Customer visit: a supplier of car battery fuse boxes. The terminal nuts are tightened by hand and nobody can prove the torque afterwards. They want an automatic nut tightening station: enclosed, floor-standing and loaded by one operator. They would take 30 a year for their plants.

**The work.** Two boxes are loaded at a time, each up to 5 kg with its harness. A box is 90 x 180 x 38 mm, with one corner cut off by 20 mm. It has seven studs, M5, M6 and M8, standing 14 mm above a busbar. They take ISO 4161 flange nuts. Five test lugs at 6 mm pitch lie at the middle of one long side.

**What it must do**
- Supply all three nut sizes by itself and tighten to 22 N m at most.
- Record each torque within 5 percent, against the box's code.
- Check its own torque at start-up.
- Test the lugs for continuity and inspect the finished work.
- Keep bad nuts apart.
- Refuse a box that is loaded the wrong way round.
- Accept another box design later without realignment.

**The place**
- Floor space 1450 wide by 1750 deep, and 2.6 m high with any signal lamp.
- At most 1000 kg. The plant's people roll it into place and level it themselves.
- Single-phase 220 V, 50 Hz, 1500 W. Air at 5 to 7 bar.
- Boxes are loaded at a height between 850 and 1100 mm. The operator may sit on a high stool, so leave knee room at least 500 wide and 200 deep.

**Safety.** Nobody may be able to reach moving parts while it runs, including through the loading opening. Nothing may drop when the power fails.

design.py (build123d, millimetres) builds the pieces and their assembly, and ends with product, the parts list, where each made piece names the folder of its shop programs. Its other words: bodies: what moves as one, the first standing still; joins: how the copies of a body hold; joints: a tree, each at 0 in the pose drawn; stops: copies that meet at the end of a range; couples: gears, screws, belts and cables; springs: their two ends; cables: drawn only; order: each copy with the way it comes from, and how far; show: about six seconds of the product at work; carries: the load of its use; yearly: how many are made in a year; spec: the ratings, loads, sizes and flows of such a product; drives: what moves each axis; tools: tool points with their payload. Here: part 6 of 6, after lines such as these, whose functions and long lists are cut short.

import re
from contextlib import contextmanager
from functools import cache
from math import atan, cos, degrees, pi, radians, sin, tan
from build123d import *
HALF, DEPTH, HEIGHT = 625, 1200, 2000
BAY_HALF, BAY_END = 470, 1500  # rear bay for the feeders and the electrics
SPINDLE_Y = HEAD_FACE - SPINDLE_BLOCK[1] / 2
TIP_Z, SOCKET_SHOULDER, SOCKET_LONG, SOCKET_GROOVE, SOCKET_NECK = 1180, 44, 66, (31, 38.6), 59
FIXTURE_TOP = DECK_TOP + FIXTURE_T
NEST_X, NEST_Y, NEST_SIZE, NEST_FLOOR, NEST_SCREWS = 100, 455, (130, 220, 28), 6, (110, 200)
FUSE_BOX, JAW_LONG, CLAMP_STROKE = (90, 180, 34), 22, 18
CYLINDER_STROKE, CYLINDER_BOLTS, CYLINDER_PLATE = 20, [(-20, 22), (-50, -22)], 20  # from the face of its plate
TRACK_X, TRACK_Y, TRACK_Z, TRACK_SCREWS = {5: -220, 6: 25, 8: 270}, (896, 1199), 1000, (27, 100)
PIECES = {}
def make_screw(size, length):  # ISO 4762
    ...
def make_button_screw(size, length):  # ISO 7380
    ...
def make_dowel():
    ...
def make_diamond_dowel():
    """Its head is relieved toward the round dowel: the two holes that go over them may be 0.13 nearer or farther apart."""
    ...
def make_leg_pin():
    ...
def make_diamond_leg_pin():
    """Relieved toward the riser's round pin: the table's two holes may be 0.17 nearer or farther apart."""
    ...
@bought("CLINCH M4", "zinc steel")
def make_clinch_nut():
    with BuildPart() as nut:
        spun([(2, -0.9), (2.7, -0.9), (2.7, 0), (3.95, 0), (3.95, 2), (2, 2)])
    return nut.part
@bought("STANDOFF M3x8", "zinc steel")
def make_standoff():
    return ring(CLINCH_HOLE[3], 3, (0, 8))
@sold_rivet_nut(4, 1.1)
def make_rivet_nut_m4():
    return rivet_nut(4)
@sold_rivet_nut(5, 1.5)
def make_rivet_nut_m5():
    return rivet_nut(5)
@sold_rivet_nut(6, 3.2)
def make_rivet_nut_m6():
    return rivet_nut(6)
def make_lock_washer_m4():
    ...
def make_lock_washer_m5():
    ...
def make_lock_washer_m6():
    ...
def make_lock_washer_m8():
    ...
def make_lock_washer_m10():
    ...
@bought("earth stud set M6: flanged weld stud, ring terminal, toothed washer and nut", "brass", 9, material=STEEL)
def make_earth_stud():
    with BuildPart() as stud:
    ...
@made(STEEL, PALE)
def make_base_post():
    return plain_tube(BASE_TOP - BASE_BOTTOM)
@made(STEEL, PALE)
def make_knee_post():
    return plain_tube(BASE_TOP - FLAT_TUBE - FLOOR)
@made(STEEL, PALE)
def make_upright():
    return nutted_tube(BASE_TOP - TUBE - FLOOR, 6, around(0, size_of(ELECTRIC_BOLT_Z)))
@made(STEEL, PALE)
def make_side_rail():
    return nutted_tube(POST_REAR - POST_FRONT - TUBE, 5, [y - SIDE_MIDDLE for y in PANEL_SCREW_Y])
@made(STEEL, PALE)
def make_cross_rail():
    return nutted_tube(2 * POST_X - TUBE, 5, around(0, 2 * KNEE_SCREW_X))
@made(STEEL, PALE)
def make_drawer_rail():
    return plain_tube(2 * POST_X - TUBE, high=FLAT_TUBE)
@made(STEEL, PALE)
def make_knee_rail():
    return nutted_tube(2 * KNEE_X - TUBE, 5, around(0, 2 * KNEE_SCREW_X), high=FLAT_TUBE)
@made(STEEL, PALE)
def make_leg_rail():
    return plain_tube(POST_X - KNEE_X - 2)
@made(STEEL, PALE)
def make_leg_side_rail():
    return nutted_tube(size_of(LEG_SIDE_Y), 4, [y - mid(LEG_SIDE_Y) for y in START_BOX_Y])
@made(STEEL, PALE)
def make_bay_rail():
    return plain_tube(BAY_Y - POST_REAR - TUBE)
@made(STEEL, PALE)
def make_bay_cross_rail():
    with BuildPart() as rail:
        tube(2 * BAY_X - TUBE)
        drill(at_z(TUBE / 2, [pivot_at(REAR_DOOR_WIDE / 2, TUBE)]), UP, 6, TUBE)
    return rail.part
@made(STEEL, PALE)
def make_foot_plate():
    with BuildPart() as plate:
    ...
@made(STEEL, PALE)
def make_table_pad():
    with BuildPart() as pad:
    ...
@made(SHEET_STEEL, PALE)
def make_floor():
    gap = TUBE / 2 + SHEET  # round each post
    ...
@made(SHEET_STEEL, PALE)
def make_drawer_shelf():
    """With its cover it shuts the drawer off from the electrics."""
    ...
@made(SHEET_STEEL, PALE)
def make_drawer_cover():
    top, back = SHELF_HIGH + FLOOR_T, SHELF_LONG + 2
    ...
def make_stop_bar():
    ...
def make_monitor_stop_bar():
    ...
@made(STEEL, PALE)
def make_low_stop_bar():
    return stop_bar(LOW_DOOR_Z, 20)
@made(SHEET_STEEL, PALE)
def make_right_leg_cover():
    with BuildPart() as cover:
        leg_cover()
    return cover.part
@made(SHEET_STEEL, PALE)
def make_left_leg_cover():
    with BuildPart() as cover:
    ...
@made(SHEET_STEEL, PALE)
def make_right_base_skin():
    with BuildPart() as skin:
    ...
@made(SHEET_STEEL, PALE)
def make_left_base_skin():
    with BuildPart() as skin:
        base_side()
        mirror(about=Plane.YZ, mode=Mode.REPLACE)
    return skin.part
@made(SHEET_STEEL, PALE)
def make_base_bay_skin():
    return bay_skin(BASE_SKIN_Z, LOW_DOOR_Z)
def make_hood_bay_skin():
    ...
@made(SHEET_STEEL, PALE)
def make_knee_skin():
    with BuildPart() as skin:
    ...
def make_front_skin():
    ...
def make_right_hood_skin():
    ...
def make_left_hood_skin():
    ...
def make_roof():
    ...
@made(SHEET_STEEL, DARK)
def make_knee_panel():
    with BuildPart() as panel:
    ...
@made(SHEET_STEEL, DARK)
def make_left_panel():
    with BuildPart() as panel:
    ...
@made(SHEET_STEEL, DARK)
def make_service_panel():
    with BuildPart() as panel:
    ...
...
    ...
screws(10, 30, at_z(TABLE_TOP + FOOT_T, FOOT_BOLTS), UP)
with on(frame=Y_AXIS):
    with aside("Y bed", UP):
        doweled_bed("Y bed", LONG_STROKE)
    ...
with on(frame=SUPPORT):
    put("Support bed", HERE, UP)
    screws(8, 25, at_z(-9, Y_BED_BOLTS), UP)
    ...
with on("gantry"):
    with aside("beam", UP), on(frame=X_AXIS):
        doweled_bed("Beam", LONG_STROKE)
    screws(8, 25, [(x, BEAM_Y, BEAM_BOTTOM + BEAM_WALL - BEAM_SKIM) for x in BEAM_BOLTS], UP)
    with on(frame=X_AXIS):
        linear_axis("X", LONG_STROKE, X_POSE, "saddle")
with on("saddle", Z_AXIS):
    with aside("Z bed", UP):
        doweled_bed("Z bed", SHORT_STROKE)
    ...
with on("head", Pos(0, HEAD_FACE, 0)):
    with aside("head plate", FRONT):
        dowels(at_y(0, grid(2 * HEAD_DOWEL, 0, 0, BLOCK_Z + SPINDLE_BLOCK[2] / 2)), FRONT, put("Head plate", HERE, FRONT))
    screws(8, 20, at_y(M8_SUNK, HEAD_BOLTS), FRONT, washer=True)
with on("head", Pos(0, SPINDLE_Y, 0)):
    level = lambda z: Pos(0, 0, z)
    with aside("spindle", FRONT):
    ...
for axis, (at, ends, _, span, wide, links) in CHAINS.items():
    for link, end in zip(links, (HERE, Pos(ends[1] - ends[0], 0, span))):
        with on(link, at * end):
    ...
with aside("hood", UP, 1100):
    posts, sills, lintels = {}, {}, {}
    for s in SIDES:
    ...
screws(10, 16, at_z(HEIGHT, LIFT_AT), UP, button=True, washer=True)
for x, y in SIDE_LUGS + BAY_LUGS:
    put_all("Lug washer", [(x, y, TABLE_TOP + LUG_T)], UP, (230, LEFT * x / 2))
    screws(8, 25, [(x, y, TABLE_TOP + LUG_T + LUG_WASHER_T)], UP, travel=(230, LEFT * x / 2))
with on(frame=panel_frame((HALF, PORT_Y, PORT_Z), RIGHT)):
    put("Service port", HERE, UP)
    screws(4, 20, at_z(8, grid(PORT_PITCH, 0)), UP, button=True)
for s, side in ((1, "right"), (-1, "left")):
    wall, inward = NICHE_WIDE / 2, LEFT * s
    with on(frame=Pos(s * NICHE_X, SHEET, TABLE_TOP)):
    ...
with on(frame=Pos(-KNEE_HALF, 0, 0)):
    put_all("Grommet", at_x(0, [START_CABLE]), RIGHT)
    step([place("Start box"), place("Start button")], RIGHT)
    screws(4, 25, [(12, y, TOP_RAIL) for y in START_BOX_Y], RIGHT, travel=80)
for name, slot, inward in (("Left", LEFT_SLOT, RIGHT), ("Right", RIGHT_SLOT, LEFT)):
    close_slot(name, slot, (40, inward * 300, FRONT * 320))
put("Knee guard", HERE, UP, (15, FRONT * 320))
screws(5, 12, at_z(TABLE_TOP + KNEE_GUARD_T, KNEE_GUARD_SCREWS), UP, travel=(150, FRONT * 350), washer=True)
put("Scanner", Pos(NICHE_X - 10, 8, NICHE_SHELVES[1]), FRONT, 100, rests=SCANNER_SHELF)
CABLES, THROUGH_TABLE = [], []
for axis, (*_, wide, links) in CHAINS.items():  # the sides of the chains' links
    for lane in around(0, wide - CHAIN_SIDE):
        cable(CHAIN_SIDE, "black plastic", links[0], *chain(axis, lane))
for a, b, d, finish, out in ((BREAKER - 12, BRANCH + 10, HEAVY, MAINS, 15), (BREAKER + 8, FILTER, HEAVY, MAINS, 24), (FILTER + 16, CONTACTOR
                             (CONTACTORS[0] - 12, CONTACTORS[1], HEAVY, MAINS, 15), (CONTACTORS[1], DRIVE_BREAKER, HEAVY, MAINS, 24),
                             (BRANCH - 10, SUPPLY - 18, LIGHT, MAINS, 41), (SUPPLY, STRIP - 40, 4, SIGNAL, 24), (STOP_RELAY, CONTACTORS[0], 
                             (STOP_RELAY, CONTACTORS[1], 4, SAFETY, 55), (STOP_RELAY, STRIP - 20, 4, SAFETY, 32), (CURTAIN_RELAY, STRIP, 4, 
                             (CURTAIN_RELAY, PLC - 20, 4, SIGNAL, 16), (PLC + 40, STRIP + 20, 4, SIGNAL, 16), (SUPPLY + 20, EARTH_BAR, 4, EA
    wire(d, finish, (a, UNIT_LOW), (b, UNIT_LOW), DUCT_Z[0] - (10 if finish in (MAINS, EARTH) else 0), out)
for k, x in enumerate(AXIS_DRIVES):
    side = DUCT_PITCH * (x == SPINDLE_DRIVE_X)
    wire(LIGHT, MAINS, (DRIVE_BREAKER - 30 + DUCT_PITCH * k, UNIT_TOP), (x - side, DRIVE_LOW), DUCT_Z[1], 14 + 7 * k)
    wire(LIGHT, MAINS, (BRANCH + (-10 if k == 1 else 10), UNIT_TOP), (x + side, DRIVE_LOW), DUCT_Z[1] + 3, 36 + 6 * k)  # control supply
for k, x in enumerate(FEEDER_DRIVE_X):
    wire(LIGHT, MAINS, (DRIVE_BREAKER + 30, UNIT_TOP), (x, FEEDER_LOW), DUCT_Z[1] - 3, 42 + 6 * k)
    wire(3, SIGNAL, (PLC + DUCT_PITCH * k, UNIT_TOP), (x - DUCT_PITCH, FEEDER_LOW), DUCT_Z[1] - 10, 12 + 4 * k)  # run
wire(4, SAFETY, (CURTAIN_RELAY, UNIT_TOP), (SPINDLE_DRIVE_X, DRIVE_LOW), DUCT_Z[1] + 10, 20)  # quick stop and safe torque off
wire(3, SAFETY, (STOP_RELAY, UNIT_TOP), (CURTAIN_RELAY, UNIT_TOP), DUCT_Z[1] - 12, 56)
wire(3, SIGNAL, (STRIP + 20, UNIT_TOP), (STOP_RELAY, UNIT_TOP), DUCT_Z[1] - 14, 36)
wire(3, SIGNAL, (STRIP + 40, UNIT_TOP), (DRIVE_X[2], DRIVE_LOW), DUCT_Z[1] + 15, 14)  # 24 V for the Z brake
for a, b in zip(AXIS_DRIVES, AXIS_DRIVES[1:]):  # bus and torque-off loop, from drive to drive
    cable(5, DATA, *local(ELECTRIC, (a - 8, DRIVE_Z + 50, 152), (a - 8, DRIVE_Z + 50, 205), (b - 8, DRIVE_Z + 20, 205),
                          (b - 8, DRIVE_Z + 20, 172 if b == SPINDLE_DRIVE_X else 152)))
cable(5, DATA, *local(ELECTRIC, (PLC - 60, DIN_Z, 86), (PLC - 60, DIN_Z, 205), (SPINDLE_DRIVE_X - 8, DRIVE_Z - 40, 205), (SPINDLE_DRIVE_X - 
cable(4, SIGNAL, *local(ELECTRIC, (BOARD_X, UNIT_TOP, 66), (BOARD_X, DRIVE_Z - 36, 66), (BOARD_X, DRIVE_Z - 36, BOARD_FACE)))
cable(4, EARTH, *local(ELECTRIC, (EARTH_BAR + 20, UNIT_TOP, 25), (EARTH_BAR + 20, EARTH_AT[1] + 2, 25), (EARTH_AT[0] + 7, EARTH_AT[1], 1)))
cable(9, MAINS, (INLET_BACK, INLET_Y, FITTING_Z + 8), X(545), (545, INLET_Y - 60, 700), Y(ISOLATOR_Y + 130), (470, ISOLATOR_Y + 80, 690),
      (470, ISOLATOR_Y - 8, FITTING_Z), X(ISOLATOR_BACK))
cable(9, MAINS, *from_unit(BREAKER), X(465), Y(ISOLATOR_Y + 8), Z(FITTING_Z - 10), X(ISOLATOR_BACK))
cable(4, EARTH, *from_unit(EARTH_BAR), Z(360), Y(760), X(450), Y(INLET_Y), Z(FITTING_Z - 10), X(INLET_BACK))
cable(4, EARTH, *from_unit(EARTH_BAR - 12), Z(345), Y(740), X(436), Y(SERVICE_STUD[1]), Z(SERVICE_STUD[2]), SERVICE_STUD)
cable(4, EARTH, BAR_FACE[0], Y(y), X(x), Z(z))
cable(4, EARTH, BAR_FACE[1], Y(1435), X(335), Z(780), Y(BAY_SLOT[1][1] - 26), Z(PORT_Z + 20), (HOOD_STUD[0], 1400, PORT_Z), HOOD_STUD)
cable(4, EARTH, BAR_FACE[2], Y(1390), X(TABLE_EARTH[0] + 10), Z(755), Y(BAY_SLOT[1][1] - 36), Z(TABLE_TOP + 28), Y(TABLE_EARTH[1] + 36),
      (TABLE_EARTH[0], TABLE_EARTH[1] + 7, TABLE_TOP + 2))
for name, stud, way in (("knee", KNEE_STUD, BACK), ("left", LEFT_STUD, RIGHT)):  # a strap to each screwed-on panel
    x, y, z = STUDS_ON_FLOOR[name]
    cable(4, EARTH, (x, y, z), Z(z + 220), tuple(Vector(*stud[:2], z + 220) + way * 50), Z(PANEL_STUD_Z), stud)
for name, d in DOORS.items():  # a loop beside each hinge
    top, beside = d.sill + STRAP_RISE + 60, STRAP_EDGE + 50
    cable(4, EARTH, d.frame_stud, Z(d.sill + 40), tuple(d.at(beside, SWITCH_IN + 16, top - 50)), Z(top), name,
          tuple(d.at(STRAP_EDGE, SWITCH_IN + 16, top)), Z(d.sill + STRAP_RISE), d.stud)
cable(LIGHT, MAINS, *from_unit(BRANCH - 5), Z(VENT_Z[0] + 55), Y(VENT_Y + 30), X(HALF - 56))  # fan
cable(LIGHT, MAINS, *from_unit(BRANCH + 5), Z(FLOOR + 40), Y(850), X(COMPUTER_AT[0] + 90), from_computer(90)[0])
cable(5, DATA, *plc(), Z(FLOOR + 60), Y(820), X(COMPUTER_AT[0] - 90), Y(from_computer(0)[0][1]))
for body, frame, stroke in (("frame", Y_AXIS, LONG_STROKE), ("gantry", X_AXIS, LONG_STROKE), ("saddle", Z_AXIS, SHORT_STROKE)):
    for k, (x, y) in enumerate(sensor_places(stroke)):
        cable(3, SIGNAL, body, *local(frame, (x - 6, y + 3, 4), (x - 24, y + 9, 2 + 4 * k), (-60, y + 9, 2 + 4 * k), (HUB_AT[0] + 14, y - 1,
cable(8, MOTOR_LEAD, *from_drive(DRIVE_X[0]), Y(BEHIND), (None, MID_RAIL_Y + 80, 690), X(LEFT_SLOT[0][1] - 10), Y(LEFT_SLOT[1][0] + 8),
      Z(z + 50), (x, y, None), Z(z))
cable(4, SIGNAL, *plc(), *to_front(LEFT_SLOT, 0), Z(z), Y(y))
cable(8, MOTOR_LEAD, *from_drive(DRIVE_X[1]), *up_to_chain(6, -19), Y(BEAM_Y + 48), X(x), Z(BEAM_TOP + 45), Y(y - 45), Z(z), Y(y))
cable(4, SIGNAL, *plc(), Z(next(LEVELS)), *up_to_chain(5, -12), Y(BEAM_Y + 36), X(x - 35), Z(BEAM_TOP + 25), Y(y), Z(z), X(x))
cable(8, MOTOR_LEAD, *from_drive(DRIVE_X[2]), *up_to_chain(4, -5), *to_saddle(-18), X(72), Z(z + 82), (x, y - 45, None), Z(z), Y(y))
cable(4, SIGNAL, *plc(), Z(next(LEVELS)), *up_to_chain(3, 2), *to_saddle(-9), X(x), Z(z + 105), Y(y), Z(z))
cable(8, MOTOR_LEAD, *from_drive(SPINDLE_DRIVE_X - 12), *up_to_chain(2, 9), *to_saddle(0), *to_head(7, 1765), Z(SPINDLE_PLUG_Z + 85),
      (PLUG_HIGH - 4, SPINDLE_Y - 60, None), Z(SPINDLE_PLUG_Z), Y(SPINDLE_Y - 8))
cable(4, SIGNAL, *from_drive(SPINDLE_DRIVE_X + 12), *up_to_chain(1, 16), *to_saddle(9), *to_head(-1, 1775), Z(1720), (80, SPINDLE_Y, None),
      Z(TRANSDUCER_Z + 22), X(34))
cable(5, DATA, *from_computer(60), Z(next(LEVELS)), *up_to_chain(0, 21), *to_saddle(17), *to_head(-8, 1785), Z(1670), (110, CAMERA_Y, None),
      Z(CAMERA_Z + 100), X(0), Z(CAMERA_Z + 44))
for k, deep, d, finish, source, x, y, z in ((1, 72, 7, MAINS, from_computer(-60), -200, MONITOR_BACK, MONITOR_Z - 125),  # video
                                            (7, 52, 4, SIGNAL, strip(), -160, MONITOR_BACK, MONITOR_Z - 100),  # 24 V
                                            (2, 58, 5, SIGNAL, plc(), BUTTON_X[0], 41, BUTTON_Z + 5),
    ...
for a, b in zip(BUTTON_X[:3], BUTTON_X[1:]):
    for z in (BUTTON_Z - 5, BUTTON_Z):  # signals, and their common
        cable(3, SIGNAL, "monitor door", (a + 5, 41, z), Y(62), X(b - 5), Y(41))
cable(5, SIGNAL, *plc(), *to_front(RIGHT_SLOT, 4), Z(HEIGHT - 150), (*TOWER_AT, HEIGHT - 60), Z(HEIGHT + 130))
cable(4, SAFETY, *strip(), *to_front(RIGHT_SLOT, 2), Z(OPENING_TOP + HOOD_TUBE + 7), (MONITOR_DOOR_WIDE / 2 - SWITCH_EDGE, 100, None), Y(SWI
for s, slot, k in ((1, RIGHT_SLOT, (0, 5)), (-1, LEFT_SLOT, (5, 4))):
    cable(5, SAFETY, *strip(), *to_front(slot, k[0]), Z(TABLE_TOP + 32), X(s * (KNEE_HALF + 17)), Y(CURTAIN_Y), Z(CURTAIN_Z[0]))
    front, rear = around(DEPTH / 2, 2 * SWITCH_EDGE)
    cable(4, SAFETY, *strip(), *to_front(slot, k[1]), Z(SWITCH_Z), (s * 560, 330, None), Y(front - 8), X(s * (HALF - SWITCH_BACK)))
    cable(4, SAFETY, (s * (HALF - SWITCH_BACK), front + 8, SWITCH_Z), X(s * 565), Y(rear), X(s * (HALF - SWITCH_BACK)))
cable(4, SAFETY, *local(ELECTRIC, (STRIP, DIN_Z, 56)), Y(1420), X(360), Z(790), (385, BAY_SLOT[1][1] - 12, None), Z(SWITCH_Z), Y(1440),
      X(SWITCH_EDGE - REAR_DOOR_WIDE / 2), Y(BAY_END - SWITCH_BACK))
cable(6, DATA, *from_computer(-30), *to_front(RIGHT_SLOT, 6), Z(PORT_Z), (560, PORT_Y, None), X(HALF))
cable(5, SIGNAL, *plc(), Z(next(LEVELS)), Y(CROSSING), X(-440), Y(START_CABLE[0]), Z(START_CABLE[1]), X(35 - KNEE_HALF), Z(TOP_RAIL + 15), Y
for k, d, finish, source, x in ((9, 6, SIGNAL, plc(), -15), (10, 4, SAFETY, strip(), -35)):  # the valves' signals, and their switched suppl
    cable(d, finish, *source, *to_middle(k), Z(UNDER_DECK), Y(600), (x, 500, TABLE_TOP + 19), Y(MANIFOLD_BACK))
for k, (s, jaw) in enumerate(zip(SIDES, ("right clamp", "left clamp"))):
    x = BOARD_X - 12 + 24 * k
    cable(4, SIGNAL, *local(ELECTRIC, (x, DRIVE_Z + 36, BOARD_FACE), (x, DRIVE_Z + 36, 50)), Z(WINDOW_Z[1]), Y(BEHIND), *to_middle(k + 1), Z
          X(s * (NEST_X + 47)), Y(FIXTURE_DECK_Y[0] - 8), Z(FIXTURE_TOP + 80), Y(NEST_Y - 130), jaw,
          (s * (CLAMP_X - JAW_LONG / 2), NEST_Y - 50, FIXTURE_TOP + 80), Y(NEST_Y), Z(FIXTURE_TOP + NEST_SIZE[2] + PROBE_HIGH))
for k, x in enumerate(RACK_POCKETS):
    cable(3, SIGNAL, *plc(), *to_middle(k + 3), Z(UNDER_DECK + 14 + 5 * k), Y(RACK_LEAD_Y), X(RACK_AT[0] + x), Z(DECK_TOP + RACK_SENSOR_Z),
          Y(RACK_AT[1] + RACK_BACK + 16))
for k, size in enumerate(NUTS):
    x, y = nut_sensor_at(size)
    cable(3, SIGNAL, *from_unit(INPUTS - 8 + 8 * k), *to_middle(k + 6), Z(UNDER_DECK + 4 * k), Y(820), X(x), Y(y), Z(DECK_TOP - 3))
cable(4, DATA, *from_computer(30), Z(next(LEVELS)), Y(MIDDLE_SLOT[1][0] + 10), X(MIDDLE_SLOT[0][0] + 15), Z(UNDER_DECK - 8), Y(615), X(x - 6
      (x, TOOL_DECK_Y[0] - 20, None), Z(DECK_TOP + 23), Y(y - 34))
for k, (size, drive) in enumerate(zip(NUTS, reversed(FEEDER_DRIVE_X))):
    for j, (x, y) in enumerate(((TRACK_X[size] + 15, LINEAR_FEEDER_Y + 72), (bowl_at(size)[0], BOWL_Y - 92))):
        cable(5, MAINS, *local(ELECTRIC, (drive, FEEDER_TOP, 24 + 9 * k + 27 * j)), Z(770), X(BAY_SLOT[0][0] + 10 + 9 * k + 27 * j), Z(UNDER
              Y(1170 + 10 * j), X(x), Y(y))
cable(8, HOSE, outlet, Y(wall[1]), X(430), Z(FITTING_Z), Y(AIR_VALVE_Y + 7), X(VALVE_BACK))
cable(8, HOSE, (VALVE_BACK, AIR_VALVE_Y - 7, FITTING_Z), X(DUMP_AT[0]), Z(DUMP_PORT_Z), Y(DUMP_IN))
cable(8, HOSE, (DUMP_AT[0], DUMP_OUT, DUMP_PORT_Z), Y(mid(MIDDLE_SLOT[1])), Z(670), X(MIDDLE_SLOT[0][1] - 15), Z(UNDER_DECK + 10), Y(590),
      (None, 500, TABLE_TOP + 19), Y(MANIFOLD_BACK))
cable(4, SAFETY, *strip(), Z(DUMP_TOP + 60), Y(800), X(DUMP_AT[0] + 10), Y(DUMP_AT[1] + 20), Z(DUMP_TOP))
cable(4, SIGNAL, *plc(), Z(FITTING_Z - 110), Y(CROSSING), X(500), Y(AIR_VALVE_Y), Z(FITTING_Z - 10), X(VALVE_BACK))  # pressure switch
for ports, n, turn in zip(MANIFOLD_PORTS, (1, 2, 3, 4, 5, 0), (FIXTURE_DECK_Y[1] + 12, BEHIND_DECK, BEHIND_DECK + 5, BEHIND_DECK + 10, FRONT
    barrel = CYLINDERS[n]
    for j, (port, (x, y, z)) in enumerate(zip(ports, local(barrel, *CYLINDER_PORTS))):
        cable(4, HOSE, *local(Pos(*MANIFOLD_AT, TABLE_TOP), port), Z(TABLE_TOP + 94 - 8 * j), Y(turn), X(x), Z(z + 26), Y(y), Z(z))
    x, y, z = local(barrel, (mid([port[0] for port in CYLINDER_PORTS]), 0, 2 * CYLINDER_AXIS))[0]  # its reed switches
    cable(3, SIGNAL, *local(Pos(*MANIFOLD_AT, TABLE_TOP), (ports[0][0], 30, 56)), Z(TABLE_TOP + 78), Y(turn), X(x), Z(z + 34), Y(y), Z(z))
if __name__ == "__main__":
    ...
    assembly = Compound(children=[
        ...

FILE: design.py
        *[at * make_riser() for at in AT["Riser"]],  # Riser
        *[at * make_riser_foot() for at in AT["Riser foot"]],  # Riser foot
        *[at * make_leg_pin() for at in AT["Leg pin"]],  # Leg pin
        *[at * make_diamond_leg_pin() for at in AT["Diamond leg pin"]],  # Diamond leg pin
        *[at * make_riser_post() for at in AT["Riser post"]],  # Riser post
        *[at * make_y_bed() for at in AT["Y bed"]],  # Y bed
        *[at * make_long_rail() for at in AT["Long rail"]],  # Long rail
        *[at * make_guide_block() for at in AT["Guide block"]],  # Guide block
        *[at * make_dowel() for at in AT["Dowel"]],  # Dowel
        *[at * make_diamond_dowel() for at in AT["Diamond dowel"]],  # Diamond dowel
        *[at * make_ball_screw() for at in AT["Ball screw"]],  # Ball screw
        *[at * make_ball_nut() for at in AT["Ball nut"]],  # Ball nut
        *[at * make_nut_bracket() for at in AT["Nut bracket"]],  # Nut bracket
        *[at * make_buffer() for at in AT["Buffer"]],  # Buffer
        *[at * make_bearing_block() for at in AT["Bearing block"]],  # Bearing block
        *[at * make_thrust_inner_ring() for at in AT["Thrust inner ring"]],  # Thrust inner ring
        *[at * make_thrust_outer_ring() for at in AT["Thrust outer ring"]],  # Thrust outer ring
        *[at * make_lock_nut() for at in AT["Lock nut"]],  # Lock nut
        *[at * make_bearing_cap() for at in AT["Bearing cap"]],  # Bearing cap
        *[at * make_coupling() for at in AT["Coupling"]],  # Coupling
        *[at * make_end_block() for at in AT["End block"]],  # End block
        *[at * make_end_inner_ring() for at in AT["End inner ring"]],  # End inner ring
        *[at * make_end_outer_ring() for at in AT["End outer ring"]],  # End outer ring
        *[at * make_motor_plate() for at in AT["Motor plate"]],  # Motor plate
        *[at * make_servo_stator() for at in AT["Servo stator"]],  # Servo stator
        *[at * make_servo_rotor() for at in AT["Servo rotor"]],  # Servo rotor
        *[at * make_carriage() for at in AT["Carriage"]],  # Carriage
        *[at * make_sensor_flag() for at in AT["Sensor flag"]],  # Sensor flag
        *[at * make_axis_sensor() for at in AT["Axis sensor"]],  # Axis sensor
        *[at * make_sensor_hub() for at in AT["Sensor hub"]],  # Sensor hub
        *[at * make_y_guard() for at in AT["Y guard"]],  # Y guard
        *[at * make_support_bed() for at in AT["Support bed"]],  # Support bed
        *[at * make_support_carriage() for at in AT["Support carriage"]],  # Support carriage
        *[at * make_y_chain_arm() for at in AT["Y chain arm"]],  # Y chain arm
        *[at * make_beam() for at in AT["Beam"]],  # Beam
        *[at * make_z_bed() for at in AT["Z bed"]],  # Z bed
        *[at * make_short_rail() for at in AT["Short rail"]],  # Short rail
        *[at * make_z_ball_screw() for at in AT["Z ball screw"]],  # Z ball screw
        *[at * make_z_ball_nut() for at in AT["Z ball nut"]],  # Z ball nut
        *[at * make_z_nut_bracket() for at in AT["Z nut bracket"]],  # Z nut bracket
        *[at * make_z_buffer() for at in AT["Z buffer"]],  # Z buffer
        *[at * make_brake_servo_stator() for at in AT["Brake servo stator"]],  # Brake servo stator
        *[at * make_brake_servo_rotor() for at in AT["Brake servo rotor"]],  # Brake servo rotor
        *[at * make_x_chain_arm() for at in AT["X chain arm"]],  # X chain arm
        *[at * make_z_chain_arm() for at in AT["Z chain arm"]],  # Z chain arm
        *[at * make_head_plate() for at in AT["Head plate"]],  # Head plate
        *[at * make_spindle_block() for at in AT["Spindle block"]],  # Spindle block
        *[at * make_spindle_shaft() for at in AT["Spindle shaft"]],  # Spindle shaft
        *[at * make_spindle_inner_ring() for at in AT["Spindle inner ring"]],  # Spindle inner ring
        *[at * make_spindle_outer_ring() for at in AT["Spindle outer ring"]],  # Spindle outer ring
        *[at * make_inner_spacer() for at in AT["Inner spacer"]],  # Inner spacer
        *[at * make_outer_spacer() for at in AT["Outer spacer"]],  # Outer spacer
        *[at * make_spindle_nut() for at in AT["Spindle nut"]],  # Spindle nut
        *[at * make_transducer() for at in AT["Transducer"]],  # Transducer
        *[at * make_planet_carrier() for at in AT["Planet carrier"]],  # Planet carrier
        *[at * make_sun_gear() for at in AT["Sun gear"]],  # Sun gear
        *[at * make_gearbox_case() for at in AT["Gearbox case"]],  # Gearbox case
        *[at * make_float_spring() for at in AT["Float spring"]],  # Float spring
        *[at * make_quill() for at in AT["Quill"]],  # Quill
        *[at * make_drive_pin() for at in AT["Drive pin"]],  # Drive pin
        *[at * make_socket_m8() for at in AT["Socket M8"]],  # Socket M8
        *[at * make_chuck_ball() for at in AT["Chuck ball"]],  # Chuck ball
        *[at * make_chuck_band() for at in AT["Chuck band"]],  # Chuck band
        *[at * make_camera() for at in AT["Camera"]],  # Camera
        *[at * make_ring_light() for at in AT["Ring light"]],  # Ring light
        *[at * make_camera_mount() for at in AT["Camera mount"]],  # Camera mount
        *[at * make_chain_end() for at in AT["Chain end"]],  # Chain end
        *[at * make_z_chain_end() for at in AT["Z chain end"]],  # Z chain end
        *[at * make_z_chain_block() for at in AT["Z chain block"]],  # Z chain block
        *[at * make_niche() for at in AT["Niche"]],  # Niche
        *[at * make_niche_foot() for at in AT["Niche foot"]],  # Niche foot
        *[at * make_niche_shelf() for at in AT["Niche shelf"]],  # Niche shelf
        *[at * make_light_curtain() for at in AT["Light curtain"]],  # Light curtain
        *[at * make_knee_guard() for at in AT["Knee guard"]],  # Knee guard
        *[at * make_hood_post() for at in AT["Hood post"]],  # Hood post
        *[at * make_rear_hood_post() for at in AT["Rear hood post"]],  # Rear hood post
        *[at * make_side_sill() for at in AT["Side sill"]],  # Side sill
        *[at * make_side_lintel() for at in AT["Side lintel"]],  # Side lintel
        *[at * make_stop_bar() for at in AT["Stop bar"]],  # Stop bar
        *[at * make_front_sill() for at in AT["Front sill"]],  # Front sill
        *[at * make_front_lintel() for at in AT["Front lintel"]],  # Front lintel
        *[at * make_monitor_stop_bar() for at in AT["Monitor stop bar"]],  # Monitor stop bar
        *[at * make_jamb() for at in AT["Jamb"]],  # Jamb
        *[at * make_roof_rail() for at in AT["Roof rail"]],  # Roof rail
        *[at * make_roof_bay_rail() for at in AT["Roof bay rail"]],  # Roof bay rail
        *[at * make_bay_sill() for at in AT["Bay sill"]],  # Bay sill
        *[at * make_bay_lintel() for at in AT["Bay lintel"]],  # Bay lintel
        *[at * make_hood_lug() for at in AT["Hood lug"]],  # Hood lug
        *[at * make_lifting_block() for at in AT["Lifting block"]],  # Lifting block
        *[at * make_lug_washer() for at in AT["Lug washer"]],  # Lug washer
        *[at * make_front_skin() for at in AT["Front skin"]],  # Front skin
        *[at * make_right_hood_skin() for at in AT["Right hood skin"]],  # Right hood skin
        *[at * make_left_hood_skin() for at in AT["Left hood skin"]],  # Left hood skin
        *[at * make_hood_bay_skin() for at in AT["Hood bay skin"]],  # Hood bay skin
        *[at * make_roof() for at in AT["Roof"]],  # Roof
        *[at * make_tower_base() for at in AT["Tower base"]],  # Tower base
        *[at * make_green_lens() for at in AT["Green lens"]],  # Green lens
        *[at * make_amber_lens() for at in AT["Amber lens"]],  # Amber lens
        *[at * make_red_lens() for at in AT["Red lens"]],  # Red lens
        *[at * make_door_switch() for at in AT["Door switch"]],  # Door switch
        *[at * make_side_door() for at in AT["Side door"]],  # Side door
        *[at * make_door_tab() for at in AT["Door tab"]],  # Door tab
        *[at * make_hinge_doubler() for at in AT["Hinge doubler"]],  # Hinge doubler
        *[at * make_door_magnet() for at in AT["Door magnet"]],  # Door magnet
        *[at * make_latch_door() for at in AT["Latch door"]],  # Latch door
        *[at * make_monitor_door() for at in AT["Monitor door"]],  # Monitor door
        *[at * make_monitor_strap() for at in AT["Monitor strap"]],  # Monitor strap
        *[at * make_monitor() for at in AT["Monitor"]],  # Monitor
        *[at * make_screen() for at in AT["Screen"]],  # Screen
        *[at * make_legend_plate() for at in AT["Legend plate"]],  # Legend plate
        *[at * make_mode_switch() for at in AT["Mode switch"]],  # Mode switch
        *[at * make_reset_button() for at in AT["Reset button"]],  # Reset button
        *[at * make_push_button() for at in AT["Push button"]],  # Push button
        *[at * make_stop_button() for at in AT["Stop button"]],  # Stop button
        *[at * make_button_nut() for at in AT["Button nut"]],  # Button nut
        *[at * make_feeder_door() for at in AT["Feeder door"]],  # Feeder door
        *[at * make_service_port() for at in AT["Service port"]],  # Service port
        *[at * make_scanner() for at in AT["Scanner"]],  # Scanner
        *[at * make_lock_washer_m4() for at in AT["Lock washer M4"]],  # Lock washer M4
        *[at * make_lock_washer_m5() for at in AT["Lock washer M5"]],  # Lock washer M5
        *[at * make_lock_washer_m6() for at in AT["Lock washer M6"]],  # Lock washer M6
        *[at * make_lock_washer_m8() for at in AT["Lock washer M8"]],  # Lock washer M8
        *[at * make_lock_washer_m10() for at in AT["Lock washer M10"]],  # Lock washer M10
        *[at * make_button_screw(4, 6) for at in AT["Button screw M4x6"]],  # Button screw M4x6
        *[at * make_button_screw(4, 8) for at in AT["Button screw M4x8"]],  # Button screw M4x8
        *[at * make_button_screw(4, 20) for at in AT["Button screw M4x20"]],  # Button screw M4x20
        *[at * make_button_screw(5, 16) for at in AT["Button screw M5x16"]],  # Button screw M5x16
        *[at * make_button_screw(10, 16) for at in AT["Button screw M10x16"]],  # Button screw M10x16
        *[at * make_screw(3, 8) for at in AT["Screw M3x8"]],  # Screw M3x8
        *[at * make_screw(3, 14) for at in AT["Screw M3x14"]],  # Screw M3x14
        *[at * make_screw(3, 16) for at in AT["Screw M3x16"]],  # Screw M3x16
        *[at * make_screw(3, 20) for at in AT["Screw M3x20"]],  # Screw M3x20
        *[at * make_screw(4, 6) for at in AT["Screw M4x6"]],  # Screw M4x6
        *[at * make_screw(4, 8) for at in AT["Screw M4x8"]],  # Screw M4x8
        *[at * make_screw(4, 10) for at in AT["Screw M4x10"]],  # Screw M4x10
        *[at * make_screw(4, 14) for at in AT["Screw M4x14"]],  # Screw M4x14
        *[at * make_screw(4, 16) for at in AT["Screw M4x16"]],  # Screw M4x16
        *[at * make_screw(4, 20) for at in AT["Screw M4x20"]],  # Screw M4x20
        *[at * make_screw(4, 25) for at in AT["Screw M4x25"]],  # Screw M4x25
        *[at * make_screw(4, 30) for at in AT["Screw M4x30"]],  # Screw M4x30
        *[at * make_screw(4, 50) for at in AT["Screw M4x50"]],  # Screw M4x50
        *[at * make_screw(4, 65) for at in AT["Screw M4x65"]],  # Screw M4x65
        *[at * make_screw(5, 12) for at in AT["Screw M5x12"]],  # Screw M5x12
        *[at * make_screw(5, 16) for at in AT["Screw M5x16"]],  # Screw M5x16
        *[at * make_screw(5, 20) for at in AT["Screw M5x20"]],  # Screw M5x20
        *[at * make_screw(5, 30) for at in AT["Screw M5x30"]],  # Screw M5x30
        *[at * make_screw(6, 12) for at in AT["Screw M6x12"]],  # Screw M6x12
        *[at * make_screw(6, 16) for at in AT["Screw M6x16"]],  # Screw M6x16
        *[at * make_screw(6, 20) for at in AT["Screw M6x20"]],  # Screw M6x20
        *[at * make_screw(6, 25) for at in AT["Screw M6x25"]],  # Screw M6x25
        *[at * make_screw(6, 55) for at in AT["Screw M6x55"]],  # Screw M6x55
        *[at * make_screw(6, 65) for at in AT["Screw M6x65"]],  # Screw M6x65
        *[at * make_screw(6, 70) for at in AT["Screw M6x70"]],  # Screw M6x70
        *[at * make_screw(8, 12) for at in AT["Screw M8x12"]],  # Screw M8x12
        *[at * make_screw(8, 20) for at in AT["Screw M8x20"]],  # Screw M8x20
        *[at * make_screw(8, 25) for at in AT["Screw M8x25"]],  # Screw M8x25
        *[at * make_screw(8, 100) for at in AT["Screw M8x100"]],  # Screw M8x100
        *[at * make_screw(10, 30) for at in AT["Screw M10x30"]],  # Screw M10x30
        *[at * make_screw(10, 35) for at in AT["Screw M10x35"]],  # Screw M10x35
    ])

BUSBAR_TOP = FIXTURE_TOP + NEST_FLOOR + FUSE_BOX[2] + 2


def over(x, y):
    return {"X": x, "Y": y - SPINDLE_Y}


product = {
    "name": "Automatic nut tightening station -H0310",
    "yearly": 30,

    "pieces": PIECES,
    "bodies": BODIES,
    "joins": JOINS,
    "joints": JOINTS,
    "stops": STOPS,
    "couples": COUPLES,
    "drives": DRIVES,
    "springs": SPRINGS,
    "tools": [{"on": "Socket M8-1", "at": [0, SPINDLE_Y, TIP_Z], "payload_kg": 10}],
    # Rails: 220 V 50 Hz, 16 A, from the inlet through isolator and residual current breaker. The loads add up to 2 kW; in turn they take 1500 W.
    #   220 V drives, 16 A in 1.5 mm2: filter, both contactors in series, drive breakers. These give 6 A each, in 0.75 mm2,
    #     to three servo drives, the tightening controller and the three feeder controllers together.
    #   220 V auxiliary, 6 A in 0.75 mm2: branch breaker, to 24 V supply, computer, fan and the control supply of the four drives.
    #   24 V, 10 A: power supply, to the strip's fuses; from them to both safety relays, Z brake, monitor, and the PLC with its sensors, lamps and board.
    #   Earth: inlet to earth bar; from it to supply, electrical plate, base, table, hood and service panel. Each door and blank panel has a strap.
    #   The motors, and with them the links that they are bolted to, and the feeders are earthed by a core of their cables.
    # Motors: each has one orange hybrid cable, 8 across, with 4 x 0.5 mm2 for power and earth, and pairs for encoder and brake.
    #   Y, 2.8 A, 8.5 A peak: servo drive 1, through the left entry.   X, the same: servo drive 2, through the Y chain.
    #   Z, 1.6 A, 4.8 A peak, brake 24 V 0.3 A: servo drive 3 and its brake output, through the Y and X chains.
    #   Spindle, 2.8 A, 8.5 A peak, limited to 6.6 A: tightening controller, through all three chains, beside the grey lead of its transducer.
    #   Bowls 0.3 A and tracks 0.1 A: a channel of a feeder controller each, black leads through the bay's entry. Fan: black lead from the branch breaker.
    # Sensors, on grey leads to 48 of the 64 inputs of PLC and extension: three an axis through its hub (9), rack (3), nut sensors (3), start box (1),
    #   mode, reset and push buttons (4), the cylinders' reed switches through the manifold's cable (12), the jaws' probes through the probe board (8),
    #   pressure switch (1), and the states of relays, contactors and dump valve (7).
    #   18 of its 24 outputs drive the six valves, the tower light, two lit buttons, and the run inputs of bowls and tracks, which shake only while a nut is wanted.
    #   Camera, service port, PLC and torque checker reach the computer by violet leads.
    # Stop circuits, on yellow leads through the terminal strip. Both brake the four drives under power, and take the torque off 0.1 s later (stop category 1).
    #   Light curtain: safety relay 2. It also cuts the valves' 24 V at once, so that the clamps open. The drives keep their mains, and the start button restarts.
    #   Stop button and six door switches: safety relay 1. It trips relay 2, vents the air through the dump valve, and with its delayed contacts
    #     drops both contactors, and so the feeders too. It needs the reset button. The Z brake closes with the torque off.
    #   Y, 101 kg with its screw and rotor, stops from 500 mm/s at 2160 N in 23 ms and 6 mm. With 30 ms for curtain, relay and drive,
    #     ISO 13855 asks for 106 mm behind the beams; the head keeps 140 from them.
    "cables": CABLES,
    "order": ORDER,
    "show": [
        {"move": {"right clamp": CLAMP_STROKE, "left clamp": CLAMP_STROKE, "separator M8": CYLINDER_STROKE, **over(*pick_at(8))}, "seconds": 0.9},
        {"move": {"Z": TIP_Z - TRACK_Z - 4, "spindle": 60}, "seconds": 0.6},
        {"move": {"Z": 60}, "seconds": 0.4},
        {"move": {**over(NEST_X + STUDS[0][1], NEST_Y + STUDS[0][2]), "separator M8": 0}, "seconds": 0.9},
        {"move": {"Z": TIP_Z - BUSBAR_TOP - 12}, "seconds": 0.5},
        {"move": {"Z": TIP_Z - BUSBAR_TOP + 4, "float": 6, "spindle": 1500}, "seconds": 1, "steady": True},
        {"light": True, "seconds": 0.3},
        {"move": {"Z": 60, "float": 0}, "seconds": 0.4},
        {"move": over(-NEST_X - STUDS[0][1], NEST_Y - STUDS[0][2]), "seconds": 0.5},
        {"move": {"Z": TIP_Z - BUSBAR_TOP - 12}, "seconds": 0.4},
        {"move": {"Z": 0, "right clamp": 0, "left clamp": 0}, "seconds": 0.5},
    ],
    "carries": [{"on": ["Nest-1", "Nest-2"], "newtons": 150}],  # a harness of 5 kg, and the socket's thrust
    "spec": {"size": [2 * HALF, BAY_END, None], "grams": 850000, "volts": 220, "watts": 1500,
             "loads": [{"joint": "spindle", "newton_metres": 22}], "mates": [["Monitor strap-1", "VESA 100"]]},
}
